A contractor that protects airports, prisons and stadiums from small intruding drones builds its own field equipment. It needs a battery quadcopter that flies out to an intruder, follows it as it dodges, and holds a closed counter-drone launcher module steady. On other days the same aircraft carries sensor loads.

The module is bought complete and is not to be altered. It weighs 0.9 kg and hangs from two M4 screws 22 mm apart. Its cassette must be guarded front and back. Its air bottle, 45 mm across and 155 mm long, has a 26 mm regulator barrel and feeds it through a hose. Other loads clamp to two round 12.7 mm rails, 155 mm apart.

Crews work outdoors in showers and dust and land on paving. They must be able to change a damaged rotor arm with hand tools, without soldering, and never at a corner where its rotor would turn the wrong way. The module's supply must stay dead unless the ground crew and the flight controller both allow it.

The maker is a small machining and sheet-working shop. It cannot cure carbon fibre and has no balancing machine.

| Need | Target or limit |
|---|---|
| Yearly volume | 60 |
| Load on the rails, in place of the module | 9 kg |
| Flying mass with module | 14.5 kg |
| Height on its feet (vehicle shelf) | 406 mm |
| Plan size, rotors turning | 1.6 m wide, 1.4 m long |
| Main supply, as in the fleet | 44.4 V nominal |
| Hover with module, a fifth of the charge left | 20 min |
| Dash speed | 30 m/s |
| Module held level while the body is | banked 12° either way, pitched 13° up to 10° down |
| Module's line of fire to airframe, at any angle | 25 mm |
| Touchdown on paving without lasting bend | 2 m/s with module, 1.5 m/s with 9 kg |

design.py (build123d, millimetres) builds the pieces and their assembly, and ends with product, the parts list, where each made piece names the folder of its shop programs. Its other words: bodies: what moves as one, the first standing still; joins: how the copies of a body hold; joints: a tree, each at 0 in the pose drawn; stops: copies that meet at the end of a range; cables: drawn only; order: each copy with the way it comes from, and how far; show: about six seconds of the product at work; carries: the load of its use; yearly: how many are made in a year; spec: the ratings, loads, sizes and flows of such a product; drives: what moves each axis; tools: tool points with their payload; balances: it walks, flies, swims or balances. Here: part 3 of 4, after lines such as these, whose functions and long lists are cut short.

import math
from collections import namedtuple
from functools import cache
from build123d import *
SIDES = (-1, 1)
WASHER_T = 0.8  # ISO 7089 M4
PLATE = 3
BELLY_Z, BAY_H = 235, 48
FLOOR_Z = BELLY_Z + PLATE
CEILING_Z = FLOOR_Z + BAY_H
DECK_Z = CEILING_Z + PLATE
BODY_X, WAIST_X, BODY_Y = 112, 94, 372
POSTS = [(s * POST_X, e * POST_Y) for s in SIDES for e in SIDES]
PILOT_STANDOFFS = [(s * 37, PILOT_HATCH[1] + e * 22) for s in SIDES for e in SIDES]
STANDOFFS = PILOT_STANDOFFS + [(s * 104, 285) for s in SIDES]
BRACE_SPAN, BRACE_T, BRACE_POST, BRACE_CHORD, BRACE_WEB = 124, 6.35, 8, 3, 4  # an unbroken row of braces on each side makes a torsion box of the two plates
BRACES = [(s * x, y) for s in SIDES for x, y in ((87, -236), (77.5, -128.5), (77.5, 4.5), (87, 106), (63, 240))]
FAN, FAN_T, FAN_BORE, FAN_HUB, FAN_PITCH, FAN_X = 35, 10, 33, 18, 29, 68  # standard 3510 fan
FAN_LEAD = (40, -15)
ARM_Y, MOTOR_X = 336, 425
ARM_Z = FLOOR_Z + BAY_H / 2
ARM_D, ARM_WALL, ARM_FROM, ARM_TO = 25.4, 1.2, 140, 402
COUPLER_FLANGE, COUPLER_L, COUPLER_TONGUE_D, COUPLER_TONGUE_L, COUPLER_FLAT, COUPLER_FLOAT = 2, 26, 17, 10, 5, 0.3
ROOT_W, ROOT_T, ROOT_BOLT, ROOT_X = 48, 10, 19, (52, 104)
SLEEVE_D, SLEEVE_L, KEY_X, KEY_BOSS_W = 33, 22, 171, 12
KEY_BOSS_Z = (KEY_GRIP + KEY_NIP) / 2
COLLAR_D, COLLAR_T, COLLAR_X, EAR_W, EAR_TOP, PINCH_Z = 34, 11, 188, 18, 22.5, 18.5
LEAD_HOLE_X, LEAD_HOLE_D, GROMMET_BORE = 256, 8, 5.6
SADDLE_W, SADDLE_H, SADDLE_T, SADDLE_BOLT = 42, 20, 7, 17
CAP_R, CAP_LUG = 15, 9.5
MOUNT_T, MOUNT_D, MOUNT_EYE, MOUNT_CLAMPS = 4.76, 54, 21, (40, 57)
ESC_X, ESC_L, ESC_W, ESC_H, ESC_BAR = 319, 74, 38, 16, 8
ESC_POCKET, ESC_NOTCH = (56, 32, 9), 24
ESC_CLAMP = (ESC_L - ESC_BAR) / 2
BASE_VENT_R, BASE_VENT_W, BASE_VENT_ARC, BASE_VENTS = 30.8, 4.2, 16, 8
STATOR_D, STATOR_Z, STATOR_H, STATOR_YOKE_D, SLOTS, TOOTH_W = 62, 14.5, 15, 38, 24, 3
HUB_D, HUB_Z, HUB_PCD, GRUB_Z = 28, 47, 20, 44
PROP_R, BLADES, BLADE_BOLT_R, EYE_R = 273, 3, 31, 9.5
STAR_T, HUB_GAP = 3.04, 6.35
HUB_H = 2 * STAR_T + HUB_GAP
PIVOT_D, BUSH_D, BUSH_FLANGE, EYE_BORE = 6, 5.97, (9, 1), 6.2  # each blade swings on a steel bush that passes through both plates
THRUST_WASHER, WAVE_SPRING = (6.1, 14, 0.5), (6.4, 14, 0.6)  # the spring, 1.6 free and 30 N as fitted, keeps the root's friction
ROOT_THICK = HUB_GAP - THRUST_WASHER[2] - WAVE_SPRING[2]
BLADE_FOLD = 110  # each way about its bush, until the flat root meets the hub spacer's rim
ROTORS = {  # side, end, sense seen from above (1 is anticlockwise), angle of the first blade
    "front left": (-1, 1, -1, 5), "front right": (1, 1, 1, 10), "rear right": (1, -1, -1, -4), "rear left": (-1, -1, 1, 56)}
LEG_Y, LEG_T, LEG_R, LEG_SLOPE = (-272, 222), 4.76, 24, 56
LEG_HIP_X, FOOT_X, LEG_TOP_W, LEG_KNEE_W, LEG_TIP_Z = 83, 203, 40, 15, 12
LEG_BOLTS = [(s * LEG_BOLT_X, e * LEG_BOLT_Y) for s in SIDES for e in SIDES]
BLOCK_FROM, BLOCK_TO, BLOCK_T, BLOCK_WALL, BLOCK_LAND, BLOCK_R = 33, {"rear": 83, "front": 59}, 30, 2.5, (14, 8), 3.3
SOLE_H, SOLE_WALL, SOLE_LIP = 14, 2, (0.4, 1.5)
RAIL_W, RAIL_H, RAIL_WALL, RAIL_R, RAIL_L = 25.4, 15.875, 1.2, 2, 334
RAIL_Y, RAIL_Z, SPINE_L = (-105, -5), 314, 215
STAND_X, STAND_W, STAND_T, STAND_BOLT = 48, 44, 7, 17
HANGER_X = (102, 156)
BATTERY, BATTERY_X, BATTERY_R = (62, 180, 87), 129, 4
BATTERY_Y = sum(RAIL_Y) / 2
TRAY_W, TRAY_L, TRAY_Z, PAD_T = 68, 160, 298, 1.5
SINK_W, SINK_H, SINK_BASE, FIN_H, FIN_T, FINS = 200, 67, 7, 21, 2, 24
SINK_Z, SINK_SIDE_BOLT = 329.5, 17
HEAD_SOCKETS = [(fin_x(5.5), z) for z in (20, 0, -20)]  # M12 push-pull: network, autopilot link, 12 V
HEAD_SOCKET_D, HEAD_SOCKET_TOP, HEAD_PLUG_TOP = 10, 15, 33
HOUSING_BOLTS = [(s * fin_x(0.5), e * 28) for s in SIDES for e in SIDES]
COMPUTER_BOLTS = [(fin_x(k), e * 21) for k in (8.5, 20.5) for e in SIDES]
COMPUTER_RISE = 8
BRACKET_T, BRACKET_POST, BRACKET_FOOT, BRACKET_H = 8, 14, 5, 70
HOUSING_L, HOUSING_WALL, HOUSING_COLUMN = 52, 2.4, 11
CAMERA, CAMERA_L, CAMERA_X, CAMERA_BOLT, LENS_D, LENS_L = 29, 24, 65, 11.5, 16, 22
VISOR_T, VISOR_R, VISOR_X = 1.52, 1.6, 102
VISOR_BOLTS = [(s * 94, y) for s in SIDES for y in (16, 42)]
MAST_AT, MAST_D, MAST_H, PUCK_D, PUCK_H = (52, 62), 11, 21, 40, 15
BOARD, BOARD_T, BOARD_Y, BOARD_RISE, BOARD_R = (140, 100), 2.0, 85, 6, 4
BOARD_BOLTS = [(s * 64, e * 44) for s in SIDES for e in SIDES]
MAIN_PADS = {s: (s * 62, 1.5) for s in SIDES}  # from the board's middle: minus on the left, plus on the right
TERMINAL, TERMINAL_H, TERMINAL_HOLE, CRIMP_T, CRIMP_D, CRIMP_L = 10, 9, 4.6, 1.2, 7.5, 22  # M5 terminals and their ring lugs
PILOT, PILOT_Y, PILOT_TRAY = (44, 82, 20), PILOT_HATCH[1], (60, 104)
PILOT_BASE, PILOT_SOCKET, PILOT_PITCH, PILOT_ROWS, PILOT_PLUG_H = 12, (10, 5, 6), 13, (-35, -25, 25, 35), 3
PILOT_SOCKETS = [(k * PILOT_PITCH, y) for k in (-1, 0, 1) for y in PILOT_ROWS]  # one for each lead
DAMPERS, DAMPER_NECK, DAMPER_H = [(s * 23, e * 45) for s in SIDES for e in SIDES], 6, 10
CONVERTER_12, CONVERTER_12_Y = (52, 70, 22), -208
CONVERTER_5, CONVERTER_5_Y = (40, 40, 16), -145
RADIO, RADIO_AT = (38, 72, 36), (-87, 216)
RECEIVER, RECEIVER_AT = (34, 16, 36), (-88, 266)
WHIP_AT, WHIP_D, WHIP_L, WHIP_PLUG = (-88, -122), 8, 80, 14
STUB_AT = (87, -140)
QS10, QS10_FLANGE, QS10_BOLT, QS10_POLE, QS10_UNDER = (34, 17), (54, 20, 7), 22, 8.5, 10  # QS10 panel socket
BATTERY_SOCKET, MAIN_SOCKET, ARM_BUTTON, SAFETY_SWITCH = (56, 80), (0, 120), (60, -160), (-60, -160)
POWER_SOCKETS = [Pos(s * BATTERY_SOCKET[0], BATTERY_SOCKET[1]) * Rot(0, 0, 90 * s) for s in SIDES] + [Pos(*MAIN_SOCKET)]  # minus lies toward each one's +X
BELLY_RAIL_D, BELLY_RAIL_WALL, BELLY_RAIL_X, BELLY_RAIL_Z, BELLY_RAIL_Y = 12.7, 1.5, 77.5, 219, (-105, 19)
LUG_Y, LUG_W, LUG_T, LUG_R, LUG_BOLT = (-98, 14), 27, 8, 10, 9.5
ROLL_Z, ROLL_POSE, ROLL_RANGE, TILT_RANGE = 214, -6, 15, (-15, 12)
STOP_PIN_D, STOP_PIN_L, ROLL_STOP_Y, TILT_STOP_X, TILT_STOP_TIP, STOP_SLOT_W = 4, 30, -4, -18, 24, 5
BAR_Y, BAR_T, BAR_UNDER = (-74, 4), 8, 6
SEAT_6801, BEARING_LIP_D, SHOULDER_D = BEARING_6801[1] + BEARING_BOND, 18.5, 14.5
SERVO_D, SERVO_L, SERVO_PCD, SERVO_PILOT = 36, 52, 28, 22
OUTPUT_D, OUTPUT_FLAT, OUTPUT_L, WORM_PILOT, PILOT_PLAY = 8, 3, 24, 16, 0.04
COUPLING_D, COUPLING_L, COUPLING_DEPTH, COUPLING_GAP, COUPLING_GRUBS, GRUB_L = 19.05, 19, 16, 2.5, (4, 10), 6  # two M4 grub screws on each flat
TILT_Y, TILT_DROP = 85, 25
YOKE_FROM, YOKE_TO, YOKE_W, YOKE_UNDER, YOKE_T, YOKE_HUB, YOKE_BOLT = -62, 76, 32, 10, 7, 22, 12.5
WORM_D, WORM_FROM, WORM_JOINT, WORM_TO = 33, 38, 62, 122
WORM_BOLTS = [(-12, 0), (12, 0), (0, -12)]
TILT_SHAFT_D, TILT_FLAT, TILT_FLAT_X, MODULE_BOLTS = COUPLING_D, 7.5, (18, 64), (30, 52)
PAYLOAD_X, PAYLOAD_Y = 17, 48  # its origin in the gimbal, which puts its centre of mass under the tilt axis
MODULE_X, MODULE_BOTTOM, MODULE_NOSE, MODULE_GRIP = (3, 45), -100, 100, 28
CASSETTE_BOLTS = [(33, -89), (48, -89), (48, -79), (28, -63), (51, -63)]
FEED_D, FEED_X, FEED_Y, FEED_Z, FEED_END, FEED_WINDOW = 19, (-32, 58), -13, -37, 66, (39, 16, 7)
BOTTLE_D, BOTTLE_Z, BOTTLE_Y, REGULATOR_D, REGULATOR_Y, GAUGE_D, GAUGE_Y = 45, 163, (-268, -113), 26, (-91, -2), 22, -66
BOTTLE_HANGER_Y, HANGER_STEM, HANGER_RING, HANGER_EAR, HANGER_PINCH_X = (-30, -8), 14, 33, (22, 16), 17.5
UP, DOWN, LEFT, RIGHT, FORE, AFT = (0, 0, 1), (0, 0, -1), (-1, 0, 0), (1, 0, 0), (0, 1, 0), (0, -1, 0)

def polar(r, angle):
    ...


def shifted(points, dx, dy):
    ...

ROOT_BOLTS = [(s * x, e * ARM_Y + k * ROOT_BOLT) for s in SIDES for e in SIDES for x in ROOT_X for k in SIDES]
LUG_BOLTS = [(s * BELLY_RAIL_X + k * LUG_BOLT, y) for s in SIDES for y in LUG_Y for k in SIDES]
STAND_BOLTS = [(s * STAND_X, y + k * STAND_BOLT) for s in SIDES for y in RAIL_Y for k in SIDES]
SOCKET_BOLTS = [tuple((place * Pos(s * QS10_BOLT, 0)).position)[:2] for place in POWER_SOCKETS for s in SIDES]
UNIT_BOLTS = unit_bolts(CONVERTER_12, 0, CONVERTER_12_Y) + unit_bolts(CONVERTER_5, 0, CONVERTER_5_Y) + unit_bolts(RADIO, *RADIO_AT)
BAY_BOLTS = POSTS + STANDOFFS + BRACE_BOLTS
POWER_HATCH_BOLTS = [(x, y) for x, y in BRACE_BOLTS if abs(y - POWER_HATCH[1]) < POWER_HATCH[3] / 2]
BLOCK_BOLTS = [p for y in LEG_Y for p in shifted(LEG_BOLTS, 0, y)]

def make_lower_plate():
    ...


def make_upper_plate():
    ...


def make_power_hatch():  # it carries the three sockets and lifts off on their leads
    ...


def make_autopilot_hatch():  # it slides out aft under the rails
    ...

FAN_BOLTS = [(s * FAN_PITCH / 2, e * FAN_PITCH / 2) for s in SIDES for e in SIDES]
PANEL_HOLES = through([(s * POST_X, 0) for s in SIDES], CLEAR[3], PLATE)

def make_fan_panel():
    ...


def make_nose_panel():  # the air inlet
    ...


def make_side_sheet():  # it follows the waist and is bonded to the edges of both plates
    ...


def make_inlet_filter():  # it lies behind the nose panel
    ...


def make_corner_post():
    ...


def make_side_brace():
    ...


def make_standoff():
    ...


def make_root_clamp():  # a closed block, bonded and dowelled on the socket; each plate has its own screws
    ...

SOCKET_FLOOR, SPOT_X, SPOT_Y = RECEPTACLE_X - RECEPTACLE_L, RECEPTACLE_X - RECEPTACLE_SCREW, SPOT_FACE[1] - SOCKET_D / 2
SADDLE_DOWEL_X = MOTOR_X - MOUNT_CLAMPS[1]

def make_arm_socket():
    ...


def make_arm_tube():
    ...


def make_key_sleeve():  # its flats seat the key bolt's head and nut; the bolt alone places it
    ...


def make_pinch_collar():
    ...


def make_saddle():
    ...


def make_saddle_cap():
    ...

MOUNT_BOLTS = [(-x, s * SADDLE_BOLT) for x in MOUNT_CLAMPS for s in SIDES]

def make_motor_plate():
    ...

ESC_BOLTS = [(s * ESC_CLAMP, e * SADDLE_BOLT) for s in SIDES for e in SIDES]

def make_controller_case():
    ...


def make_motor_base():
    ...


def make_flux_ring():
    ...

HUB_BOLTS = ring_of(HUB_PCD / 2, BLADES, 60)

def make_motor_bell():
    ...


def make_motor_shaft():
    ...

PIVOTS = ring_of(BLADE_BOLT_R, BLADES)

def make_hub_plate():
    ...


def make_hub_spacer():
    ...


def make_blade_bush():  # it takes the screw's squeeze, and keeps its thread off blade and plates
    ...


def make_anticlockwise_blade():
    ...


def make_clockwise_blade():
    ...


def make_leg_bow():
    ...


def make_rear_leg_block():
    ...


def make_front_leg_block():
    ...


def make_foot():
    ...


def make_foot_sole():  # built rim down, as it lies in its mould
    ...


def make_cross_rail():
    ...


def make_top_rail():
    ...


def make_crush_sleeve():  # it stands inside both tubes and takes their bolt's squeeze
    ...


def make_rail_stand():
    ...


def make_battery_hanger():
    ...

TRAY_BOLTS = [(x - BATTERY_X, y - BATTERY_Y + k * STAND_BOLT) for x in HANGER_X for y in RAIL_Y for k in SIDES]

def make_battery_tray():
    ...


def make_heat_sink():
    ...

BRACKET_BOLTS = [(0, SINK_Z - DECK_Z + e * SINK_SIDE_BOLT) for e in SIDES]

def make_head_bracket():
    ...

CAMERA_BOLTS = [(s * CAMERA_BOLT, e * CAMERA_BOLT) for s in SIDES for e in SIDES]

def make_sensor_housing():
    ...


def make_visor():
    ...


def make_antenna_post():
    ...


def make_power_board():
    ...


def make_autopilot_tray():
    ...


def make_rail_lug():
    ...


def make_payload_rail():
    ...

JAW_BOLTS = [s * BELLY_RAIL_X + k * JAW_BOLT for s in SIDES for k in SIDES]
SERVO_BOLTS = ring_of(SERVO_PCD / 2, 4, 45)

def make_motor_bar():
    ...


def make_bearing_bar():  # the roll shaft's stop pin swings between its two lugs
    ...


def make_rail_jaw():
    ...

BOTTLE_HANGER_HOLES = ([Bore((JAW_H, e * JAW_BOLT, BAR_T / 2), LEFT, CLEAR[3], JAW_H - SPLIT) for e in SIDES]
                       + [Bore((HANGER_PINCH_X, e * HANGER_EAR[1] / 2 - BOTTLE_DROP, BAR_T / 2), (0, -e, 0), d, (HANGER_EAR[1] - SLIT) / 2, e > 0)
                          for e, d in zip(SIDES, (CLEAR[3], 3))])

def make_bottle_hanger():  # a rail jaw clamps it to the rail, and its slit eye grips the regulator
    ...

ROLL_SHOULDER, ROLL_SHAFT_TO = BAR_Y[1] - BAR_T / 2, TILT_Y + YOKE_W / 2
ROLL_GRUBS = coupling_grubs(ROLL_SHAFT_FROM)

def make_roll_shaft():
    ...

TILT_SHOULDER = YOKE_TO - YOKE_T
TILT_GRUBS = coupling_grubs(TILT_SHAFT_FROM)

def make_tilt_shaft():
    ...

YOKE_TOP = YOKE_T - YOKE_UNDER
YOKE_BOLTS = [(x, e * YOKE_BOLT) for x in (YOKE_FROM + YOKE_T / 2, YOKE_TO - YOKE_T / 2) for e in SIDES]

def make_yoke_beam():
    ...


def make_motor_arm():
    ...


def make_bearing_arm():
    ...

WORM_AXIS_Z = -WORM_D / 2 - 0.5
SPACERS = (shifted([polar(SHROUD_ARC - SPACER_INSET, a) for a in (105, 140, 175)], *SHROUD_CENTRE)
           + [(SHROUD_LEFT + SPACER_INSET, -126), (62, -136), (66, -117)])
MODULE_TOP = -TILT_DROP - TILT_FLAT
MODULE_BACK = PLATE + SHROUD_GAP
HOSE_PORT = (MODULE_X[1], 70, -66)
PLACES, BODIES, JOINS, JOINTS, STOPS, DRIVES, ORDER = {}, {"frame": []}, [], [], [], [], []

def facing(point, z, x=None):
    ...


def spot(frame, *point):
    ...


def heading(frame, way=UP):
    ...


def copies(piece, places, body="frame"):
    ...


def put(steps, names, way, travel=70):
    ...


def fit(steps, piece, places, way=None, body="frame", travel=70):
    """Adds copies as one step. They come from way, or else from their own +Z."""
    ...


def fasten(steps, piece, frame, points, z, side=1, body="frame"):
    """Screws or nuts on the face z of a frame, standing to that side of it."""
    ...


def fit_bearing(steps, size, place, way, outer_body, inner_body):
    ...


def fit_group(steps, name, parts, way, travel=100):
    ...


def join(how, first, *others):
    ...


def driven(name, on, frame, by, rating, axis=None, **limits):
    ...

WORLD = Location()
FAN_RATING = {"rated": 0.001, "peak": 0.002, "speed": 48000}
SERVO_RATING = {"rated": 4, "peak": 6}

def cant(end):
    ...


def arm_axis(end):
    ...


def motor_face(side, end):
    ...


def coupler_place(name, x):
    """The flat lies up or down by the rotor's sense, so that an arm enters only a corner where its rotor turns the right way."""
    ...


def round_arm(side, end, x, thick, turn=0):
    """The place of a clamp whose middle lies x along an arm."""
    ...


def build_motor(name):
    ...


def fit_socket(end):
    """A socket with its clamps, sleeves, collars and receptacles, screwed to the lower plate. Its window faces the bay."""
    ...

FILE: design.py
def fit_arm(name, socket):
    """An arm is built whole and plugged in; the key bolt, head up and with a lock nut, holds it, and the pinch screw takes out its play."""
    side, end = ROTORS[name][:2]
    steps, case_steps = [], []
    axis = arm_axis(end) * Rot(0, 0, 180 * (side < 0))
    tube = fit(steps, "Arm tube", axis)
    join("snap", tube, fit(steps, "Grommet", axis * Pos(LEAD_HOLE_X, 0, -ARM_D / 2), heading(axis, DOWN), travel=20))
    join("press", tube, fit(steps, "Tube bush", axis * facing((ARM_TO, 0, 0), RIGHT), travel=20))
    join("glue", tube, fit(steps, "Arm plug", coupler_place(name, ARM_FROM), (-side, 0, 0), travel=40))

    def saddles(stations, turn):
        places = [round_arm(side, end, x, SADDLE_T, turn) for x in stations]
        seats = fit(steps, "Saddle", places, heading(places[0], FORE))
        join("clamp", tube, *seats, *fit(steps, "Saddle cap", places, heading(places[0], AFT)))
        fit(steps, "Button screw M3x16", [place * facing((s * SADDLE_BOLT, -CAP_LUG, SADDLE_T / 2), AFT) for place in places for s in SIDES])
        return seats

    upright = 90 - cant(end)
    saddles([ESC_X + s * ESC_CLAMP for s in SIDES], upright)
    seat = arm_axis(end) * Pos(side * ESC_X, 0, 0) * Rot(upright, 0, 0) * Pos(0, 0, SADDLE_H)
    join("glue", fit(case_steps, "Controller case", seat), fit(case_steps, "Speed controller", seat, heading(seat, DOWN)))
    fit_group(steps, name + " controller", case_steps, heading(seat))
    fasten(steps, "Button screw M3x25", seat, ESC_BOLTS, ESC_H)
    seats = saddles([MOTOR_X - x for x in MOUNT_CLAMPS], 0)
    join("press", seats[1], fit(steps, "Dowel 3x8", axis * Pos(SADDLE_DOWEL_X, 0, ARM_D / 2 - ARM_WALL), travel=20))
    face = motor_face(side, end) * Rot(0, 0, 180 * (side < 0))
    fit_group(steps, name + " motor", build_motor(name), heading(face))
    fasten(steps, "Cap screw M3x12", face, MOUNT_BOLTS, 0)
    fit_group(ORDER, name + " arm", steps, (side, 0, 0), 120)
    fit(ORDER, "Key bolt", axis * Pos(KEY_X, 0, KEY_BOSS_Z), travel=50)
    fasten(ORDER, "Washer M4", axis, [(KEY_X, 0)], -KEY_BOSS_Z, -1)
    fasten(ORDER, "Lock nut M4", axis, [(KEY_X, 0)], -KEY_BOSS_Z - WASHER_T, -1)
    fit(ORDER, "Cap screw M3x16", arm_axis(end) * facing((side * COLLAR_X, -EAR_W / 2, PINCH_Z), AFT))
    join("clamp", socket, tube)


def fit_propeller(name):
    side, end, sense, angle = ROTORS[name]
    rotor, steps = name + " rotor", []
    hub = motor_face(side, end) * Rot(0, 0, angle) * Pos(0, 0, HUB_Z)
    pivots = lambda z: [hub * Rot(0, 0, 360 * k / BLADES) * Pos(BLADE_BOLT_R, 0, z) for k in range(BLADES)]
    root_z = STAR_T + THRUST_WASHER[2]
    fit(steps, "Hub plate", hub, body=rotor)
    fit(steps, "Blade bush", pivots(0), heading(hub, DOWN), rotor)
    spacer = fit(steps, "Hub spacer", hub * Pos(0, 0, STAR_T), body=rotor)
    fit(steps, "Thrust washer", pivots(STAR_T), body=rotor)
    eyes = {f"{name} blade {k}": eye for k, eye in enumerate(pivots(root_z + ROOT_THICK / 2), 1)}
    blades = [fit(steps, "Anticlockwise blade" if sense > 0 else "Clockwise blade", eye, body=fold) for fold, eye in eyes.items()]
    waves = fit(steps, "Blade spring", pivots(root_z + ROOT_THICK), body=rotor)
    fit(steps, "Hub plate", hub * Pos(0, 0, STAR_T + HUB_GAP), body=rotor)
    for (fold, eye), copy, wave in zip(eyes.items(), blades, waves):
        JOINTS.append({"name": fold, "type": "hinge", "on": rotor, "moves": fold, "at": spot(eye, 0, 0, 0), "axis": heading(eye, (0, 0, sense)),
                       "range": [-BLADE_FOLD, BLADE_FOLD], "holds_by": [wave, copy]})
        STOPS.extend({"joint": fold, "at": s * BLADE_FOLD, "between": [copy, spacer]} for s in SIDES)
    fasten(steps, "Button screw M4x20", hub, PIVOTS, HUB_H, body=rotor)
    fasten(steps, "Lock nut M4", hub, PIVOTS, -BUSH_FLANGE[1], -1, rotor)
    fit_group(ORDER, name + " propeller", steps, heading(hub))
    fasten(ORDER, "Button screw M3x20", hub, HUB_BOLTS, HUB_H, body=rotor)


def fit_frame():
    fit(ORDER, "Lower plate", Pos(0, 0, BELLY_Z))
    fit(ORDER, "Standoff", [Pos(x, y, FLOOR_Z) for x, y in STANDOFFS])
    fit(ORDER, "Corner post", [Pos(x, y, FLOOR_Z) for x, y in POSTS])
    for x, y in BRACES:  # each diagonal rises toward the nearer arm
        outward = math.copysign(1, y)
        fit(ORDER, "Side brace", facing((x, y, ARM_Z), (outward, 0, 0), (0, outward, 0)) * Pos(0, 0, -BRACE_T / 2), UP)
    fasten(ORDER, "Button screw M3x10", WORLD, BAY_BOLTS, BELLY_Z, -1)
    sockets = {end: fit_socket(end) for end in SIDES}
    fasten(ORDER, "Washer M4", WORLD, ROOT_BOLTS, BELLY_Z, -1)
    fasten(ORDER, "Button screw M4x12", WORLD, ROOT_BOLTS, BELLY_Z - WASHER_T, -1)
    return sockets


def fit_underside():
    for end, y in zip(("rear", "front"), LEG_Y):
        steps = []
        bow = fit(steps, "Leg bow", Pos(0, y))
        for s in SIDES:
            foot = fit(steps, "Foot", Pos(s * FOOT_X, y), DOWN)
            join("glue", bow, foot)
            join("snap", foot, fit(steps, "Foot sole", facing((s * FOOT_X, y, SOLE_H), DOWN), travel=20))
        fit(ORDER, end.capitalize() + " leg block", [facing((0, y + s * BLOCK_T / 2, ARM_Z), (0, -s, 0), (s, 0, 0)) for s in SIDES], UP)
        fit_group(ORDER, end + " leg", steps, DOWN)
        fasten(ORDER, "Button screw M4x16", Pos(0, y), LEG_BOLTS, BELLY_Z - LEG_T, -1)
    rails = []
    for s, hand in zip(SIDES, ("left", "right")):
        steps = []
        rails.append(fit(steps, "Payload rail", facing((s * BELLY_RAIL_X, BELLY_RAIL_Y[0], BELLY_RAIL_Z), FORE)))
        for y, way in zip(LUG_Y, (AFT, FORE)):
            join("glue", rails[-1], fit(steps, "Rail lug", facing((s * BELLY_RAIL_X, y + LUG_T / 2, BELLY_RAIL_Z), AFT, RIGHT), way))
        fit_group(ORDER, hand + " payload rail", steps, DOWN)
    fasten(ORDER, "Button screw M3x8", WORLD, LUG_BOLTS, FLOOR_Z)
    fit(ORDER, "Whip antenna", Pos(*WHIP_AT, BELLY_Z), DOWN)
    fasten(ORDER, "Thin nut M6", WORLD, [WHIP_AT], FLOOR_Z)
    return rails


BOARD_TOP, PILOT_Z = FLOOR_Z + BOARD_RISE + BOARD_T, FLOOR_Z + DAMPER_H + PLATE
TERMINALS = shifted(MAIN_PADS.values(), 0, BOARD_Y)

def fit_electronics():
    bolts = shifted(BOARD_BOLTS, 0, BOARD_Y)
    fit(ORDER, "Board spacer", [Pos(x, y, FLOOR_Z) for x, y in bolts])
    steps = []
    board = fit(steps, "Power board", Pos(0, BOARD_Y, FLOOR_Z + BOARD_RISE))
    join("solder", board, *fit(steps, "Power terminal", [Pos(x, y, BOARD_TOP) for x, y in TERMINALS]))
    fit_group(ORDER, "power board", steps, UP)
    fasten(ORDER, "Button screw M3x16", WORLD, bolts, BOARD_TOP)
    fasten(ORDER, "Lock nut M3", WORLD, bolts, BELLY_Z, -1)
    fit(ORDER, "Converter 12 V", Pos(0, CONVERTER_12_Y, FLOOR_Z))
    fit(ORDER, "Converter 5 V", Pos(0, CONVERTER_5_Y, FLOOR_Z))
    fit(ORDER, "Data radio", Pos(*RADIO_AT, FLOOR_Z))
    fasten(ORDER, "Button screw M3x8", WORLD, UNIT_BOLTS, BELLY_Z, -1)
    join("glue", "Lower plate-1", fit(ORDER, "Receiver", Pos(*RECEIVER_AT, FLOOR_Z)))
    dampers = fit(ORDER, "Damper", [Pos(x, y + PILOT_Y, FLOOR_Z + DAMPER_H / 2) for x, y in DAMPERS])
    tray = fit(ORDER, "Autopilot tray", Pos(0, PILOT_Y, FLOOR_Z + DAMPER_H))
    join("snap", "Lower plate-1", *dampers)
    join("snap", tray, *dampers)
    pilot = fit(ORDER, "Autopilot", Pos(0, PILOT_Y, PILOT_Z))
    join("glue", tray, pilot)
    join("press", pilot, *fit(ORDER, "Signal plug", [Pos(x, y + PILOT_Y, PILOT_Z + PILOT_BASE) for x, y in PILOT_SOCKETS]))


def build_deck():
    steps, rail_steps = [], []
    fit(steps, "Upper plate", Pos(0, 0, CEILING_Z))
    fit(steps, "Arming button", Pos(*ARM_BUTTON, CEILING_Z), DOWN)
    fit(steps, "Safety switch", Pos(*SAFETY_SWITCH, CEILING_Z), DOWN)
    fasten(steps, "Thin nut M6", WORLD, [ARM_BUTTON, SAFETY_SWITCH], DECK_Z)
    for end, y in zip(("rear", "front"), RAIL_Y):
        one = []
        tube = fit(one, "Cross rail", Pos(0, y, RAIL_Z))
        for s in SIDES:
            for piece, x in [("Rail stand", STAND_X)] + [("Battery hanger", x) for x in HANGER_X]:
                join("glue", tube, fit(one, piece, facing((s * x - STAND_T / 2, y, RAIL_Z), RIGHT, FORE), (s, 0, 0), travel=140))
        fit_group(rail_steps, end + " cross rail", one, UP)
    fit(rail_steps, "Crush sleeve", [Pos(0, y, RAIL_Z - RAIL_H / 2 + RAIL_WALL) for y in RAIL_Y])
    fit(rail_steps, "Top rail", facing((0, RAIL_Y[0] + (SPINE_L - RAIL_W) / 2, RAIL_Z + RAIL_H), DOWN, FORE), UP)
    fasten(rail_steps, "Button screw M4x40", WORLD, [(0, y) for y in RAIL_Y], RAIL_Z + 1.5 * RAIL_H)
    fasten(rail_steps, "Lock nut M4", WORLD, [(0, y) for y in RAIL_Y], RAIL_Z - RAIL_H / 2, -1)
    for s in SIDES:
        tray = fit(rail_steps, "Battery tray", Pos(s * BATTERY_X, BATTERY_Y, TRAY_Z), DOWN)
        fasten(rail_steps, "Countersunk screw M3x10", Pos(s * BATTERY_X, BATTERY_Y), TRAY_BOLTS, TRAY_Z, -1)
        join("glue", tray, fit(rail_steps, "Battery pad", Pos(s * BATTERY_X, BATTERY_Y, TRAY_Z), DOWN))
    fit_group(steps, "top rails", rail_steps, UP)
    fasten(steps, "Button screw M3x10", WORLD, STAND_BOLTS, CEILING_Z, -1)
    return steps


HATCH_TOP = DECK_Z + PLATE


def fit_deck():
    """The main leads are bolted to the board through the open deck, with their hatch lying beside the opening."""
    fit_group(ORDER, "deck", build_deck(), UP)
    fasten(ORDER, "Button screw M3x10", WORLD, [p for p in BAY_BOLTS if p not in POWER_HATCH_BOLTS + PILOT_STANDOFFS], DECK_Z)
    fit(ORDER, "Head bracket", [facing((s * (SINK_W + BRACKET_T) / 2 - BRACKET_T / 2, ARM_Y, DECK_Z), RIGHT, FORE) for s in SIDES], UP)
    under_head = [(x, y) for x, y in ROOT_BOLTS if y > 0 and abs(x) == ROOT_X[1]]
    others = [p for p in ROOT_BOLTS + BLOCK_BOLTS if p not in under_head]
    fasten(ORDER, "Washer M4", WORLD, others, DECK_Z)
    fasten(ORDER, "Button screw M4x12", WORLD, others, DECK_Z + WASHER_T)
    fasten(ORDER, "Cap screw M4x16", WORLD, under_head, DECK_Z + BRACKET_FOOT)
    fit(ORDER, "Ring lug", [Pos(x, y, BOARD_TOP + TERMINAL_H) for x, y in TERMINALS])
    fasten(ORDER, "Button screw M5x8", WORLD, TERMINALS, BOARD_TOP + TERMINAL_H + CRIMP_T)
    steps = []
    fit(steps, "Power hatch", Pos(0, 0, DECK_Z))
    sockets = fit(steps, "Power socket", [Pos(0, 0, DECK_Z) * place for place in POWER_SOCKETS], DOWN)
    fasten(steps, "Button screw M3x10", WORLD, SOCKET_BOLTS, HATCH_TOP)
    ORDER.extend([{"group": "power hatch", "steps": steps}, {"put": ["@power hatch"], "path": [[0, 0, 15], [0, 120, 0]]}])
    ORDER.append({"put": copies("Autopilot hatch", Pos(0, 0, DECK_Z)), "path": [[0, 0, 4], [0, -150, 0]]})
    fasten(ORDER, "Button screw M3x12", WORLD, POWER_HATCH_BOLTS + PILOT_STANDOFFS, HATCH_TOP)
    return sockets


def fit_panels():
    for s in SIDES:
        sheet = fit(ORDER, "Side sheet", Pos(0, 0, ARM_Z) * Rot(0, 90 * (1 - s), 0), (s, 0, 0))
        join("glue", sheet, "Lower plate-1", "Upper plate-1")
    steps, nose_steps = [], []
    rear, front = facing((0, PLATE - BODY_Y, ARM_Z), AFT, RIGHT), facing((0, BODY_Y - PLATE, ARM_Z), FORE, RIGHT)
    fit(steps, "Fan panel", rear)
    for s, name in zip(SIDES, ("left fan", "right fan")):
        seat = rear * Pos(s * FAN_X, 0, PLATE)
        unit = copies("Fan frame", seat) + copies("Fan motor", seat) + copies("Fan impeller", seat, name)
        put(steps, unit, AFT)
        fasten(steps, "Button screw M3x18", seat, FAN_BOLTS, FAN_T)
        fasten(steps, "Lock nut M3", seat, FAN_BOLTS, -PLATE, -1)
        driven(name, "frame", seat, unit[1:], FAN_RATING)
    fit_group(ORDER, "fan panel", steps, AFT)
    join("glue", fit(nose_steps, "Nose panel", front), fit(nose_steps, "Inlet filter", front, AFT))
    fit_group(ORDER, "nose panel", nose_steps, FORE)
    for panel in (rear, front):
        fasten(ORDER, "Button screw M3x10", panel, [hole.at[:2] for hole in PANEL_HOLES], PLATE)


HEAD_Y, HEAD_TOP = ARM_Y + SINK_BASE / 2, SINK_Z + SINK_H / 2
HEAD, ROOF = facing((0, HEAD_Y, SINK_Z), AFT, RIGHT), Pos(0, HEAD_Y, HEAD_TOP)


def fit_sensor_head():
    steps, housing_steps, visor_steps = [], [], []
    fit(steps, "Heat sink", HEAD)
    sockets = fit(steps, "Head socket", [HEAD * Pos(x, y) for x, y in HEAD_SOCKETS], FORE)
    fit(steps, "Computer", HEAD, FORE)
    fasten(steps, "Button screw M3x16", HEAD, COMPUTER_BOLTS, -COMPUTER_RISE - 1.6, -1)
    housing = fit(housing_steps, "Sensor housing", HEAD)
    join("press", housing, *fit(housing_steps, "Insert", [HEAD * Pos(x, y) for x, y in HOUSING_BOLTS]), *fit(housing_steps, "Insert", [ROOF * Pos(x, y) for x, y in VISOR_BOLTS]))
    for s in SIDES:
        fit(housing_steps, "Camera", HEAD * Pos(s * CAMERA_X, 0, HOUSING_WALL - HOUSING_L), travel=90)
        fasten(housing_steps, "Button screw M3x8", HEAD * Pos(s * CAMERA_X, 0), CAMERA_BOLTS, -HOUSING_L, -1)
    fit_group(steps, "cameras", housing_steps, FORE)
    fasten(steps, "Cap screw M3x12", HEAD, HOUSING_BOLTS, SINK_BASE)
    fit_group(ORDER, "sensor head", steps, UP)
    for s in SIDES:
        fit(ORDER, "Button screw M3x16", [facing((s * (SINK_W / 2 + BRACKET_T), ARM_Y, DECK_Z + z), (s, 0, 0)) for _, z in BRACKET_BOLTS])
    for socket, (x, y) in zip(sockets, HEAD_SOCKETS):
        join("press", socket, fit(ORDER, "Head plug", HEAD * Pos(x, y), travel=30))
    fit(visor_steps, "Visor", ROOF)
    fit(visor_steps, "Antenna post", ROOF * Pos(*MAST_AT, VISOR_T))
    fit(visor_steps, "Antenna puck", ROOF * Pos(*MAST_AT, VISOR_T + MAST_H))
    fasten(visor_steps, "Button screw M3x30", ROOF, [MAST_AT], 0, -1)
    fit_group(ORDER, "visor", visor_steps, UP)
    fasten(ORDER, "Button screw M3x6", ROOF, VISOR_BOLTS, VISOR_T)


ROLL, TILT = "payload roll", "payload tilt"
GIMBAL = Pos(0, 0, ROLL_Z) * Rot(0, ROLL_POSE, 0)
PAYLOAD, BOTTLE = GIMBAL * Pos(PAYLOAD_X, PAYLOAD_Y), Pos(BELLY_RAIL_X, 0, BOTTLE_Z)
TILT_AXIS = GIMBAL * facing((0, TILT_Y, -TILT_DROP), RIGHT, DOWN)


def yoke_side(x, way=RIGHT):
    return GIMBAL * facing((x, TILT_Y, -TILT_DROP), way, FORE if way == RIGHT else AFT)


def build_payload():
    steps = []
    layer = lambda y: PAYLOAD * facing((0, y, 0), AFT, RIGHT)
    put(steps, copies("Launcher body", PAYLOAD, TILT) + copies("Launcher cassette", PAYLOAD, TILT) + copies("Launcher drive", PAYLOAD * Pos(0, FEED_Y, FEED_Z), TILT), UP)
    fit(steps, "Front shroud", layer(MODULE_BACK + PLATE), heading(GIMBAL, DOWN), TILT, 110)
    fit(steps, "Shroud spacer", [layer(MODULE_BACK) * Pos(x, y) for x, y in SPACERS], body=TILT, travel=40)
    fasten(steps, "Button screw M3x8", layer(MODULE_BACK + PLATE), SPACERS, 0, -1, TILT)
    fit(steps, "Rear shroud", layer(PLATE), heading(GIMBAL, DOWN), TILT, 110)
    fit(steps, "Payload bracket", layer(0), heading(GIMBAL, DOWN), TILT, 110)
    fasten(steps, "Button screw M3x8", layer(PLATE), SPACERS, PLATE, body=TILT)
    fasten(steps, "Button screw M3x12", layer(0), CASSETTE_BOLTS, PLATE, body=TILT)
    return steps


def fit_grubs(steps, shaft, holes, body):
    """They face down, where a key reaches them with the gimbal in place."""
    fit(steps, "Grub screw M4x6", [shaft * facing((OUTPUT_FLAT + GRUB_L, 0, hole.at[2]), RIGHT) for hole in holes], body=body, travel=20)


def fit_gimbal(rails):
    steps, arm_steps, servo_steps, bearing_steps, bar_steps, shaft_steps = [], [], [], [], [], []
    left, right = heading(GIMBAL, LEFT), heading(GIMBAL, RIGHT)
    tilt_shaft = fit(steps, "Tilt shaft", TILT_AXIS, body=TILT)
    tilt_pin = fit(steps, "Dowel 4x30", TILT_AXIS * facing((STOP_PIN_L - TILT_STOP_TIP, 0, TILT_STOP_X), LEFT), body=TILT)
    drive = yoke_side(YOKE_FROM)
    fit(arm_steps, "Motor arm", drive, body=ROLL)
    worm = copies("Tilt gear head", drive, ROLL) + copies("Tilt motor", drive, ROLL) + copies("Tilt output", drive * Rot(0, 0, -90), TILT)
    put(arm_steps, worm, left)
    fasten(arm_steps, "Button screw M3x12", drive, WORM_BOLTS, YOKE_T, body=ROLL)
    fit_group(steps, "tilt drive", arm_steps, left)
    fit_grubs(steps, TILT_AXIS, TILT_GRUBS, TILT)
    cheek = fit(bearing_steps, "Bearing arm", yoke_side(YOKE_TO, LEFT), body=ROLL)
    rings = fit_bearing(bearing_steps, 6801, yoke_side(TILT_SHOULDER), left, ROLL, TILT)
    join("glue", cheek, rings[0])
    join("glue", tilt_shaft, rings[1])
    fit_group(steps, "tilt bearing", bearing_steps, right)
    yoke = fit(steps, "Yoke beam", GIMBAL * Pos(0, TILT_Y), body=ROLL)
    fasten(steps, "Button screw M3x12", GIMBAL * Pos(0, TILT_Y), YOKE_BOLTS, YOKE_TOP, body=ROLL)
    roll_axis = GIMBAL * facing((0, 0, 0), FORE, DOWN)
    roll_shaft = fit(shaft_steps, "Roll shaft", roll_axis, body=ROLL)
    roll_pin = fit(shaft_steps, "Dowel 4x30", roll_axis * facing((-SHOULDER_D / 2, 0, ROLL_STOP_Y), RIGHT), body=ROLL)
    bar = fit(bar_steps, "Bearing bar", facing((0, BAR_Y[1] + BAR_T / 2, ROLL_Z), AFT, RIGHT))
    rings = fit_bearing(bar_steps, 6801, facing((0, ROLL_SHOULDER, ROLL_Z), FORE), AFT, "frame", ROLL)
    join("glue", bar, rings[0])
    join("glue", roll_shaft, rings[1])
    fit_group(shaft_steps, "roll bearing", bar_steps, FORE, 120)
    fit_group(steps, "roll shaft", shaft_steps, AFT, 80)
    join("press", fit(steps, "Dowel 4x20", GIMBAL * Pos(0, TILT_Y, -YOKE_UNDER), body=ROLL), yoke, roll_shaft)
    join("press", roll_shaft, roll_pin)
    join("press", tilt_shaft, tilt_pin)
    seat = facing((0, BAR_Y[0] - BAR_T / 2, ROLL_Z), FORE, LEFT)
    motor_bar = fit(servo_steps, "Motor bar", seat)
    servo = copies("Roll servo", seat) + copies("Roll output", roll_axis * Pos(0, 0, BAR_Y[0] - BAR_T / 2), ROLL)
    put(servo_steps, servo, AFT)
    fasten(servo_steps, "Button screw M3x12", seat, SERVO_BOLTS, BAR_T)
    fit_group(steps, "roll drive", servo_steps, AFT, 160)
    fit_grubs(steps, roll_axis, ROLL_GRUBS, ROLL)
    for s, tube in zip(SIDES, rails):
        places = [facing((s * BELLY_RAIL_X, y + BAR_T / 2, BELLY_RAIL_Z), AFT, RIGHT) for y in BAR_Y]
        jaws = copies("Rail jaw", places)
        ORDER.append({"put": jaws, "path": [[0, 0, 6.5], [s * 50, 0, 0]]})
        join("clamp", tube, *jaws, motor_bar, bar)
    fit_group(ORDER, "gimbal", steps, DOWN, 200)
    fit(ORDER, "Button screw M3x18", [facing((x, y, ROLL_Z - BAR_UNDER), DOWN) for x in JAW_BOLTS for y in BAR_Y], travel=220)
    driven(ROLL, "frame", roll_axis, servo, {**SERVO_RATING, "speed": 180}, range=[s * ROLL_RANGE - ROLL_POSE for s in SIDES])
    driven(TILT, ROLL, TILT_AXIS, [worm[0], worm[2]], {**SERVO_RATING, "speed": 120}, range=list(TILT_RANGE))
    STOPS.extend({"joint": ROLL, "at": s * ROLL_RANGE - ROLL_POSE, "between": [roll_pin, bar]} for s in SIDES)
    STOPS.extend({"joint": TILT, "at": angle, "between": [tilt_pin, yoke]} for angle in TILT_RANGE)


def fit_bottle(rail):
    steps = []
    regulator = copies("Launcher regulator", BOTTLE)
    put(steps, regulator + copies("Launcher bottle", BOTTLE), UP)
    places = [facing((BELLY_RAIL_X, y + BAR_T / 2, BELLY_RAIL_Z), AFT, RIGHT) for y in BOTTLE_HANGER_Y]
    hangers = [fit(steps, "Bottle hanger", place, FORE) for place in places]
    *at_rail, pinch, _ = BOTTLE_HANGER_HOLES
    fit(steps, "Cap screw M3x16", [place * facing(pinch.at, AFT) for place in places])
    jaws = copies("Rail jaw", [place * Rot(0, 0, 90) for place in places])
    ORDER.extend([{"put": jaws, "path": [[-8, 0, 0], [0, 0, -150]]}, {"group": "bottle", "steps": steps}, {"put": ["@bottle"], "path": [[8, 0, 0], [0, 0, -150]]}])
    fit(ORDER, "Button screw M3x16", [place * facing(hole.at, RIGHT) for place in places for hole in at_rail])
    join("clamp", rail, *jaws, *hangers)
    join("clamp", regulator[0], *hangers)


def fit_batteries(sockets):
    for k, s in enumerate(SIDES):
        pack = fit(ORDER, "Battery", Pos(s * BATTERY_X, BATTERY_Y, TRAY_Z - PAD_T), (s, 0, 0), travel=90)
        straps = copies("Battery strap", [Pos(s * BATTERY_X, y, TRAY_Z) for y in RAIL_Y])
        ORDER.append({"put": straps, "in_place": "tied"})
        join("tie", pack, *straps)
        join("tie", f"Battery tray-{k + 1}", *straps)
    for piece, socket, place in zip(("Battery plug", "Battery plug", "Main plug"), sockets, POWER_SOCKETS):
        join("press", socket, fit(ORDER, piece, Pos(0, 0, PLUG_Z) * place))


PLUG_Z = HATCH_TOP + 3
ARM_SOCKETS = fit_frame()
PAYLOAD_RAILS = fit_underside()
fit_electronics()
DECK_SOCKETS = fit_deck()
fit_panels()
fit_sensor_head()
for rotor_name, (_, rotor_end, *_) in ROTORS.items():
    fit_arm(rotor_name, ARM_SOCKETS[rotor_end])
fit_gimbal(PAYLOAD_RAILS)
fit_bottle(PAYLOAD_RAILS[1])
fit_batteries(DECK_SOCKETS)
for rotor_name in ROTORS:
    fit_propeller(rotor_name)
fit_group(ORDER, "payload", build_payload(), heading(GIMBAL, DOWN), 200)
fit(ORDER, "Cap screw M4x40", [GIMBAL * facing((x, TILT_Y, MODULE_TOP - MODULE_GRIP), DOWN) for x in MODULE_BOLTS], body=TILT, travel=160)

# ---------------------------------------------------------------- wiring

CABLES = []
RED, BLACK_WIRE, WHITE, TEAL = "#e0402f rubber", "black rubber", "#f0f0ec rubber", "#6fc3cf rubber"
MAIN_WIRE, ARM_WIRE, PHASE_WIRE, SUPPLY_LEAD, SIGNAL_LEAD, COAX = 6, 4.2, 3, 3.5, 2.2, 3  # 8 AWG, 12 AWG, 14 AWG, 2 x 18 AWG, 26 AWG cores, RG 316
HOSE = 5
ARM_SIGNALS, SERVO_LEAD, NETWORK_LEAD = 3, 4, 4  # 4 x 26 AWG; 2 x 18 AWG with a bus pair; two shielded pairs
# Terminals on the power board, measured from its middle
ARM_OUTLET_X, XT60_PITCH, XT60_AXIS = 44, 7.2, 4.2  # an XT60 socket for each arm, its mouth at the board's edge
OUTLETS = {"12 V": (-13, -42), "5 V": (-2.5, -42), "autopilot": (11, -42), "safety": (8, 43.5), "payload": (20, 43.5)}
PILOT_PORTS = dict(zip(("rear left", "receiver", "computer", "front left", "5 V", "gimbal", "launcher", "board", "rear right", "button", "antenna", "front right"), PILOT_SOCKETS))
ESC_LANES = {"phases": (10, 6.8, 3.6), "power": (-0.6, -5.2), "telemetry": -9.6}
SIDE_LANE, LOW_LANE, HIGH_LANE, TOP_LANE = 70.5, ARM_Z - 8, ARM_Z + 14, ARM_Z + 20


def cable(d, finish, corners, bodies=("frame",), sweep=30, riding=2):
    """A cable along straight runs, its corners rounded to the radius sweep, or less where the runs are short; the last body carries its last stations."""
    points = [Vector(c) for c in corners]
    runs = [b - a for a, b in zip(points, points[1:])]
    ways = [run.normalized() for run in runs]
    bite = [0] + [math.tan(math.radians(a.get_angle(b)) / 2) for a, b in zip(ways, ways[1:])] + [0]
    room = [0.98 * run.length / (bite[k] + bite[k + 1] + 1e-9) for k, run in enumerate(runs)]
    stations = [(points[0], ways[0])]
    for k in range(1, len(runs)):
        setback = min(max(3, bite[k] * sweep), bite[k] * min(room[k - 1], room[k]))
        stations += [(points[k] - ways[k - 1] * setback, ways[k - 1]), (points[k] + ways[k] * setback, ways[k])]
    stations.append((points[-1], ways[-1]))
    stations = [s for s, after in zip(stations, stations[1:]) if (after[0] - s[0]).length > 1.5 or s is stations[0]] + stations[-1:]
    carrier = lambda k: bodies[-1] if k >= len(stations) - riding else bodies[0]
    CABLES.append({"d": d, "finish": finish, "through": [[carrier(k), [round(v, 2) for v in p], [round(v, 3) for v in way]] for k, (p, way) in enumerate(stations)]})


def lead(finish, corners, d=SIGNAL_LEAD, sweep=14, **more):
    cable(d, finish, corners, sweep=sweep, **more)


def from_board(outlet, z):
    x, y = OUTLETS[outlet]
    return [(x, y + BOARD_Y, BOARD_TOP + 8), (x, y + BOARD_Y, z)]


def from_pilot(port, z):
    x, y = PILOT_PORTS[port]
    return [(x, y + PILOT_Y, PILOT_Z + PILOT_BASE + PILOT_PLUG_H), (x, y + PILOT_Y, z)]


def wire_arm(name):
    """Three leads end at the socket's receptacle; the arm's own leads start at its plug."""
    s, e = ROTORS[name][:2]
    tube = lambda x, y, z: spot(arm_axis(e), s * x, y, z)
    arm = lambda x, y, z: (s * x, e * ARM_Y + y, ARM_Z + z)
    into_socket = lambda x, y: [tube(x, -e * 40, 0), tube(x, y, 0), tube(SOCKET_FLOOR, y, 0)]
    face, lane, plug = motor_face(s, e), -SADDLE_H - 5.5, ARM_FROM + COUPLER_L
    outer, inner = ESC_X + ESC_POCKET[0] / 2 - 2, ESC_X - ESC_POCKET[0] / 2 + 2
    edge, mouth = BOARD_Y + e * BOARD[1] / 2, BOARD_TOP + XT60_AXIS
    for k, (finish, z) in enumerate(zip((RED, BLACK_WIRE)[::s * e], ESC_LANES["power"])):
        x, y, aside = s * (ARM_OUTLET_X + (k - 0.5) * XT60_PITCH), e * 5.5 * (1 - k), s * (45 + 5 * k)
        bay = ([(x, edge + 16, mouth), (s * (19 + 5 * k), 200, mouth), (s * (19 + 5 * k), 250, mouth)] if e > 0 else  # between the leg blocks
               [(x, edge - 14, mouth), (aside, -5, mouth), (aside, -45, ARM_Z + 3), (aside, -205, ARM_Z + 3)])
        cable(ARM_WIRE, finish, [(x, edge, mouth), *bay, *into_socket(3 + 6 * k, y)], sweep=14)
        y, bow = e * 6 * (1 - 2 * k), ARM_TO + (23 - 5 * k if e > 0 else 18)
        loop = ([arm(bow, lane - 12 + 5 * k, z), arm(ARM_TO - 14, lane - 12 + 5 * k, z)] if e > 0 else  # the front pairs turn flat, the rear ones hang
                [arm(bow, y - 8, -34 - 6 * k), arm(ARM_TO - 12 - 3 * k, lane - 5 * k, -34 - 6 * k)])
        cable(ARM_WIRE, finish, [arm(plug, y, 0), arm(bow, y, 0), *loop, arm(ESC_X + (46 if e > 0 else 56), lane, z), arm(outer, lane, z)], sweep=16)
    bay = [(s * 39, 158, HIGH_LANE), (s * 17, 186, HIGH_LANE), (s * 17, 262, HIGH_LANE)] if e > 0 else [(s * 39, -215, HIGH_LANE)]
    lead(BLACK_WIRE, [*from_pilot(name, HIGH_LANE), (s * 39, PILOT_Y + e * 75, HIGH_LANE), *bay, *into_socket(15, -e * 5.5)], ARM_SIGNALS)
    for k, z in enumerate(ESC_LANES["phases"]):
        x, drop = s * 3.3 * (k - 1), (7 if e > 0 else 12) + 3.2 * k
        cable(PHASE_WIRE, BLACK_WIRE, [spot(face, x, -BASE_VENT_R, STATOR_Z - 3), spot(face, x, -BASE_VENT_R, -drop), arm(ESC_X + 56, lane - 2, z), arm(outer, lane, z)], sweep=14)
    x, y = polar(BASE_VENT_R, 225)  # the winding's thermistor lead lies along the top of the case
    lead(WHITE, [spot(face, s * x, y, STATOR_Z - 3), spot(face, s * x, y, -1), arm(ESC_X + 62, lane - 6, SADDLE_H + 3), arm(ESC_X - 46, lane - 3, SADDLE_H + 2.5),
                 arm(ESC_X - 46, lane - 3, 2), arm(inner, lane, 2)], 1.8, 8)
    for k, finish in enumerate((RED, BLACK_WIRE)):
        x = LEAD_HOLE_X + 2.4 * k - 1.2
        y = 4.5 - 9 * k  # they pass the key bolt on both sides
        corners = [tube(plug, y, 6), tube(KEY_X + 12, y, 6), tube(KEY_X + 42, 0, 2.4 * k + 2), tube(x, 0, 2.4 * k + 2), tube(x, 0, -24)]
        if k:  # telemetry: slack under the case, in at its outer end
            low = ESC_LANES["telemetry"]
            coil = [arm(ESC_X + 54, lane - 17, -38), arm(ESC_X + 54, lane - 17, 0), arm(ESC_X + 6, lane - 17, 0), arm(ESC_X + 6, lane - 17, -31)] * (e > 0)
            corners += [arm(ESC_X - 20, -12, -26), arm(ESC_X + 8, lane, -38), *coil, arm(ESC_X + 50, lane - 6, -31 if coil else -38), arm(ESC_X + 50, lane, low), arm(outer, lane, low)]
        else:  # throttle
            corners += [arm(LEAD_HOLE_X + 4, lane, -24), arm(LEAD_HOLE_X + 4, lane, 8), arm(inner, lane, 8)]
        lead(finish, corners, sweep=9)


def wire_supply():
    """Each socket's rear pole feeds the board through a loop that lets the hatch be laid aside; the front poles meet at the main plug."""
    (x, y), plug_top, foot, low = BATTERY_SOCKET, PLUG_Z + 14, DECK_Z - QS10_UNDER, ARM_Z - 2
    for s, (lug_x, lug_y) in zip(SIDES, TERMINALS):
        for k, finish in zip(SIDES, (BLACK_WIRE, RED)):
            pole, arch, z = y - s * k * QS10_POLE, plug_top + 20, TRAY_Z - 20
            pack = s * BATTERY_X + 18 * k
            slack = [(pack, pole, arch + 14), (pack - 38, pole, arch + 14), (pack - 58, pole, arch)] if s + k == 2 else [(pack, pole, arch)]
            cable(MAIN_WIRE, finish, [(pack, BATTERY_Y + BATTERY[1] / 2, z), (pack, pole, z), *slack, (s * x, pole, arch), (s * x, pole, plug_top)])
        pack, out = s * BATTERY_X, y - 24
        *rise, end = [(pack - 9, out, arch + 10), (pack - 9, out, arch + 44), (pack - 38, out, arch + 18)] if s > 0 else [(pack, out, TRAY_Z + 8)]
        corners = [(pack, BATTERY_Y + BATTERY[1] / 2, z), (pack, out, z), *rise, end]
        lead(WHITE, corners, ARM_SIGNALS, 10)  # each pack's balance lead
        way = Vector(end) - Vector(corners[-2])
        fit(ORDER, "Balance plug", facing(end, way, Vector(FORE).cross(way)), travel=10)
        rear, front, barrel = y - QS10_POLE, y + QS10_POLE, BOARD_TOP + TERMINAL_H + CRIMP_D / 2 - 0.5
        cable(MAIN_WIRE, RED if s > 0 else BLACK_WIRE, [(s * x, rear, foot), (s * x, rear, low), (s * 24, 47, low), (s * 24, 8, low), (lug_x, 8, barrel),
                                                        (lug_x, lug_y - CRIMP_L, barrel)], sweep=20)
        cable(MAIN_WIRE, RED, [(s * x, front, foot), (s * x, front, low), (s * QS10_POLE, MAIN_SOCKET[1], low), (s * QS10_POLE, MAIN_SOCKET[1], foot)], sweep=20)
    high, dip = Vector(slack[1]), Vector(slack[2])
    ORDER.append({"put": copies("Cable tie", facing((high + dip) / 2, high - dip, (high - dip).cross(Vector(FORE)))), "in_place": "tied"})
    for outlet, size, y, s in (("12 V", CONVERTER_12, CONVERTER_12_Y, -1), ("5 V", CONVERTER_5, CONVERTER_5_Y, 1)):
        z, inlet = ARM_Z + 9, (s * 12, y + size[1] / 2 - 6)
        lead(RED, [*from_board(outlet, z), (s * 27, 5, z), (s * 27, -105, z), (*inlet, z), (*inlet, FLOOR_Z + size[2])], SUPPLY_LEAD)
    z = ARM_Z + 6
    lead(RED, [*from_board("safety", z), (-SIDE_LANE, 165, z), (-SIDE_LANE, -120, z), (SAFETY_SWITCH[0], -140, ARM_Z - 2), (*SAFETY_SWITCH, ARM_Z - 2), (*SAFETY_SWITCH, CEILING_Z - 12)], SUPPLY_LEAD)


def wire_electronics():
    brick, tap = CONVERTER_12[0] / 2, CONVERTER_12_Y + 20
    lead(WHITE, from_pilot("board", HIGH_LANE) + from_board("autopilot", HIGH_LANE)[::-1])
    lead(RED, [*from_pilot("5 V", HIGH_LANE), (0, CONVERTER_5_Y + 14, HIGH_LANE), (0, CONVERTER_5_Y + 14, FLOOR_Z + CONVERTER_5[2])])
    lead(BLACK_WIRE, [*from_pilot("button", TOP_LANE), (56, -115, TOP_LANE), (ARM_BUTTON[0], -135, ARM_Z), (*ARM_BUTTON, ARM_Z), (*ARM_BUTTON, CEILING_Z - 12)])
    receiver = (RECEIVER_AT[0] + RECEIVER[0] / 2, RECEIVER_AT[1])
    lead(WHITE, [*from_pilot("receiver", TOP_LANE), (-SIDE_LANE, -50, TOP_LANE), (-SIDE_LANE, 20, HIGH_LANE), (-SIDE_LANE, 140, HIGH_LANE),
                 (-SIDE_LANE - 3, 170, TOP_LANE), (*RECEIVER_AT, TOP_LANE), (*RECEIVER_AT, FLOOR_Z + RECEIVER[2])])
    lead(WHITE, [(*receiver, FLOOR_Z + 7), (30, receiver[1], FLOOR_Z + 7), (30, 200, ARM_Z), (SIDE_LANE, 150, ARM_Z + 3), (SIDE_LANE, -74, ARM_Z + 5), (STUB_AT[0], -108, ARM_Z + 5),
                 (*STUB_AT, ARM_Z), (*STUB_AT, BELLY_Z - 38)], COAX)
    radio = lambda z: (-SIDE_LANE - 3, RADIO_AT[1] - RADIO[1] / 2, z)
    lead(BLACK_WIRE, [radio(ARM_Z), (-SIDE_LANE, 150, ARM_Z), (-SIDE_LANE, -74, ARM_Z), (WHIP_AT[0], -100, ARM_Z + 3), (*WHIP_AT, ARM_Z + 3), (*WHIP_AT, BELLY_Z + WHIP_PLUG)], COAX)
    lead(RED, [(-brick, tap, LOW_LANE), (-SIDE_LANE, tap, LOW_LANE), (-SIDE_LANE, 150, LOW_LANE), radio(LOW_LANE)], SUPPLY_LEAD)
    for s in SIDES:  # each fan's lead leaves its frame, comes in through the panel and passes under the arm socket
        x, z, out, low = s * FAN_LEAD[0], ARM_Z + FAN_LEAD[1], -BODY_Y - FAN_T - 7, FLOOR_Z + 4
        lead(RED, [(s * (FAN_X - 5), -BODY_Y - FAN_T, ARM_Z - 7), (s * (FAN_X - 5), out, ARM_Z - 9), (x, out, z), (x, 9 - BODY_Y, z), (x, 22 - BODY_Y, low), (x, -300, low),
                   (s * 14, -285, low), (s * 14, CONVERTER_12_Y - CONVERTER_12[1] / 2, low)], 1.6, 8)


def wire_head():
    """Each of its three leads has a sealed socket, and a short lead inside from there to the computer."""
    network, link, supply = ([spot(HEAD, x, z, HEAD_PLUG_TOP), spot(HEAD, x, z, HEAD_PLUG_TOP + 24)] for x, z in HEAD_SOCKETS)
    for x, z in HEAD_SOCKETS:
        lead(BLACK_WIRE, [spot(HEAD, x, z, -3.5), spot(HEAD, x, z, -16), spot(HEAD, x + 12, z / 4, -16), spot(HEAD, COMPUTER_BOLTS[0][0] - 5, z / 4, -16)])
    lead(TEAL, [*network, (0, 235, HEAD_TOP + 13), (32, 194, HEAD_TOP + 15), (32, 194, ARM_Z + 7), (RADIO_AT[0] + RADIO[0] / 2, 204, ARM_Z + 7)], NETWORK_LEAD, 22)
    lead(WHITE, [*from_pilot("computer", TOP_LANE), (-31, 10, TOP_LANE), (-31, 50, HIGH_LANE - 4), (-31, 192, HIGH_LANE - 4), (-31, 192, SINK_Z), *link[::-1]], ARM_SIGNALS)
    brick, tap, z = CONVERTER_12[0] / 2, CONVERTER_12_Y + 20, LOW_LANE + 2
    lead(BLACK_WIRE, [*supply, (-12, 188, supply[0][2]), (-12, 188, z), (42, 188, z), (SIDE_LANE, 150, z), (SIDE_LANE, tap, z), (brick, tap, z)], SUPPLY_LEAD)
    puck = spot(ROOF, MAST_AT[0], MAST_AT[1] - 9, VISOR_T + MAST_H)
    lead(WHITE, [*from_pilot("antenna", TOP_LANE), (33, 10, TOP_LANE), (33, 50, HIGH_LANE - 4), (33, 140, HIGH_LANE - 4), (48, 192, HIGH_LANE - 4), (48, 192, HEAD_TOP + 14),
                 (40, 290, HEAD_TOP + 5), (*puck[:2], HEAD_TOP + 5), puck], COAX, 18)
    for s in SIDES:
        back = HEAD_Y + HOUSING_L - HOUSING_WALL - CAMERA_L
        lead(BLACK_WIRE, [(s * (CAMERA_X - CAMERA / 2), back + 8, SINK_Z + 8), (10 + s * 20, back + 8, SINK_Z + 18), (10 + s * 20, HEAD_Y + COMPUTER_RISE + 1.6, SINK_Z + 18)])

def wire_gimbal():
    brick, tap, g = CONVERTER_12[0] / 2, FLOOR_Z + 9, lambda *point: spot(GIMBAL, *point)
    servo_back = BAR_Y[0] - BAR_T / 2 - SERVO_L
    lead(BLACK_WIRE, [(-brick, CONVERTER_12_Y, tap), (-50, CONVERTER_12_Y, tap), (-50, CONVERTER_12_Y + 10, ROLL_Z), (-6, -170, ROLL_Z), (-6, servo_back, ROLL_Z)], SUPPLY_LEAD)
    lead(WHITE, [*from_pilot("gimbal", TOP_LANE), (32, -125, TOP_LANE), (32, -165, TOP_LANE), (41, -165, ROLL_Z + 6), (6, -155, ROLL_Z + 6), (6, servo_back, ROLL_Z + 6)], sweep=12)
    motor_x, motor_y = YOKE_FROM + WORM_AXIS_Z + WORM_D / 2, (WORM_FROM + WORM_JOINT) / 2  # the tilt servo's lead leaves inboard and runs beside the roll shaft
    lead(BLACK_WIRE, [(-8, servo_back, ROLL_Z - 8), (-8, servo_back - 18, ROLL_Z - 8), (-42, servo_back - 18, ROLL_Z - 16), (-42, -84, ROLL_Z - 16), (-54, -56, ROLL_Z - 22),
                      g(-30, -26, -19), g(-30, motor_y, -19), g(motor_x, motor_y, -TILT_DROP)], SERVO_LEAD, bodies=("frame", ROLL), riding=4)
    nose, z = lambda dx, y: spot(PAYLOAD, sum(MODULE_X) / 2 + dx, y, MODULE_TOP - 10), ARM_Z + 5
    for finish, d, x, start in ((BLACK_WIRE, SUPPLY_LEAD, 20, from_board("payload", z)),
                                (WHITE, SIGNAL_LEAD, 26, [*from_pilot("launcher", TOP_LANE), (22, 20, TOP_LANE), (26, 60, HIGH_LANE - 4)])):  # supply and bus, slack under the belly
        lead(finish, [*start, (x, 170, z), (x, 170, ROLL_Z + 6), (x + 4, 218, ROLL_Z - 18), nose(x - 23, MODULE_NOSE + 55), nose(x - 23, MODULE_NOSE)], d, 16, bodies=("frame", TILT))
    outlet, lane = spot(BOTTLE, REGULATOR_D / 2, sum(BOTTLE_HANGER_Y) / 2, 0), BELLY_RAIL_X + 52  # the hose loops round the shroud, with slack for both axes
    port = lambda out, ahead=0: spot(PAYLOAD, HOSE_PORT[0] + out, HOSE_PORT[1] + ahead, HOSE_PORT[2])
    cable(HOSE, BLACK_WIRE, [outlet, (lane, *outlet[1:]), (lane + 12, 70, BOTTLE_Z), port(82), port(6)], ("frame", TILT), 24)


for rotor_name in ROTORS:
    wire_arm(rotor_name)
wire_supply()
wire_electronics()
wire_head()
wire_gimbal()


def every(piece, shape):
    return [place * shape for place in PLACES[piece]]


if __name__ == "__main__":
    assembly = Compound(children=[
        *every("Lower plate", make_lower_plate()),  # Lower plate
        *every("Upper plate", make_upper_plate()),  # Upper plate
        *every("Power hatch", make_power_hatch()),  # Power hatch
        *every("Autopilot hatch", make_autopilot_hatch()),  # Autopilot hatch
        *every("Fan panel", make_fan_panel()),  # Fan panel
        *every("Nose panel", make_nose_panel()),  # Nose panel
        *every("Side sheet", make_side_sheet()),  # Side sheet
        *every("Inlet filter", make_inlet_filter()),  # Inlet filter
        *every("Corner post", make_corner_post()),  # Corner post
        *every("Standoff", make_standoff()),  # Standoff
        *every("Side brace", make_side_brace()),  # Side brace
        *every("Root clamp", make_root_clamp()),  # Root clamp
        *every("Arm socket", make_arm_socket()),  # Arm socket
        *every("Arm tube", make_arm_tube()),  # Arm tube
        *every("Key sleeve", make_key_sleeve()),  # Key sleeve
        *every("Pinch collar", make_pinch_collar()),  # Pinch collar
        *every("Saddle", make_saddle()),  # Saddle
        *every("Saddle cap", make_saddle_cap()),  # Saddle cap
        *every("Motor plate", make_motor_plate()),  # Motor plate
        *every("Controller case", make_controller_case()),  # Controller case
        *every("Motor base", make_motor_base()),  # Motor base
        *every("Motor bell", make_motor_bell()),  # Motor bell
        *every("Flux ring", make_flux_ring()),  # Flux ring
        *every("Motor shaft", make_motor_shaft()),  # Motor shaft
        *every("Hub plate", make_hub_plate()),  # Hub plate
        *every("Hub spacer", make_hub_spacer()),  # Hub spacer
        *every("Blade bush", make_blade_bush()),  # Blade bush
        *every("Anticlockwise blade", make_anticlockwise_blade()),  # Anticlockwise blade
        *every("Clockwise blade", make_clockwise_blade()),  # Clockwise blade
        *every("Leg bow", make_leg_bow()),  # Leg bow
        *every("Rear leg block", make_rear_leg_block()),  # Rear leg block
        *every("Front leg block", make_front_leg_block()),  # Front leg block
        *every("Foot", make_foot()),  # Foot
        *every("Foot sole", make_foot_sole()),  # Foot sole
        *every("Cross rail", make_cross_rail()),  # Cross rail
        *every("Top rail", make_top_rail()),  # Top rail
        *every("Crush sleeve", make_crush_sleeve()),  # Crush sleeve
        *every("Rail stand", make_rail_stand()),  # Rail stand
        *every("Battery hanger", make_battery_hanger()),  # Battery hanger
        *every("Battery tray", make_battery_tray()),  # Battery tray
        *every("Heat sink", make_heat_sink()),  # Heat sink
        *every("Head bracket", make_head_bracket()),  # Head bracket
        *every("Sensor housing", make_sensor_housing()),  # Sensor housing
        *every("Visor", make_visor()),  # Visor
        *every("Antenna post", make_antenna_post()),  # Antenna post
        *every("Power board", make_power_board()),  # Power board
        *every("Autopilot tray", make_autopilot_tray()),  # Autopilot tray
        *every("Rail lug", make_rail_lug()),  # Rail lug
        *every("Payload rail", make_payload_rail()),  # Payload rail
        *every("Motor bar", make_motor_bar()),  # Motor bar
        *every("Bearing bar", make_bearing_bar()),  # Bearing bar
        *every("Rail jaw", make_rail_jaw()),  # Rail jaw
        *every("Bottle hanger", make_bottle_hanger()),  # Bottle hanger
        *every("Roll shaft", make_roll_shaft()),  # Roll shaft
        *every("Tilt shaft", make_tilt_shaft()),  # Tilt shaft
        *every("Yoke beam", make_yoke_beam()),  # Yoke beam
        *every("Motor arm", make_motor_arm()),  # Motor arm
        *every("Bearing arm", make_bearing_arm()),  # Bearing arm
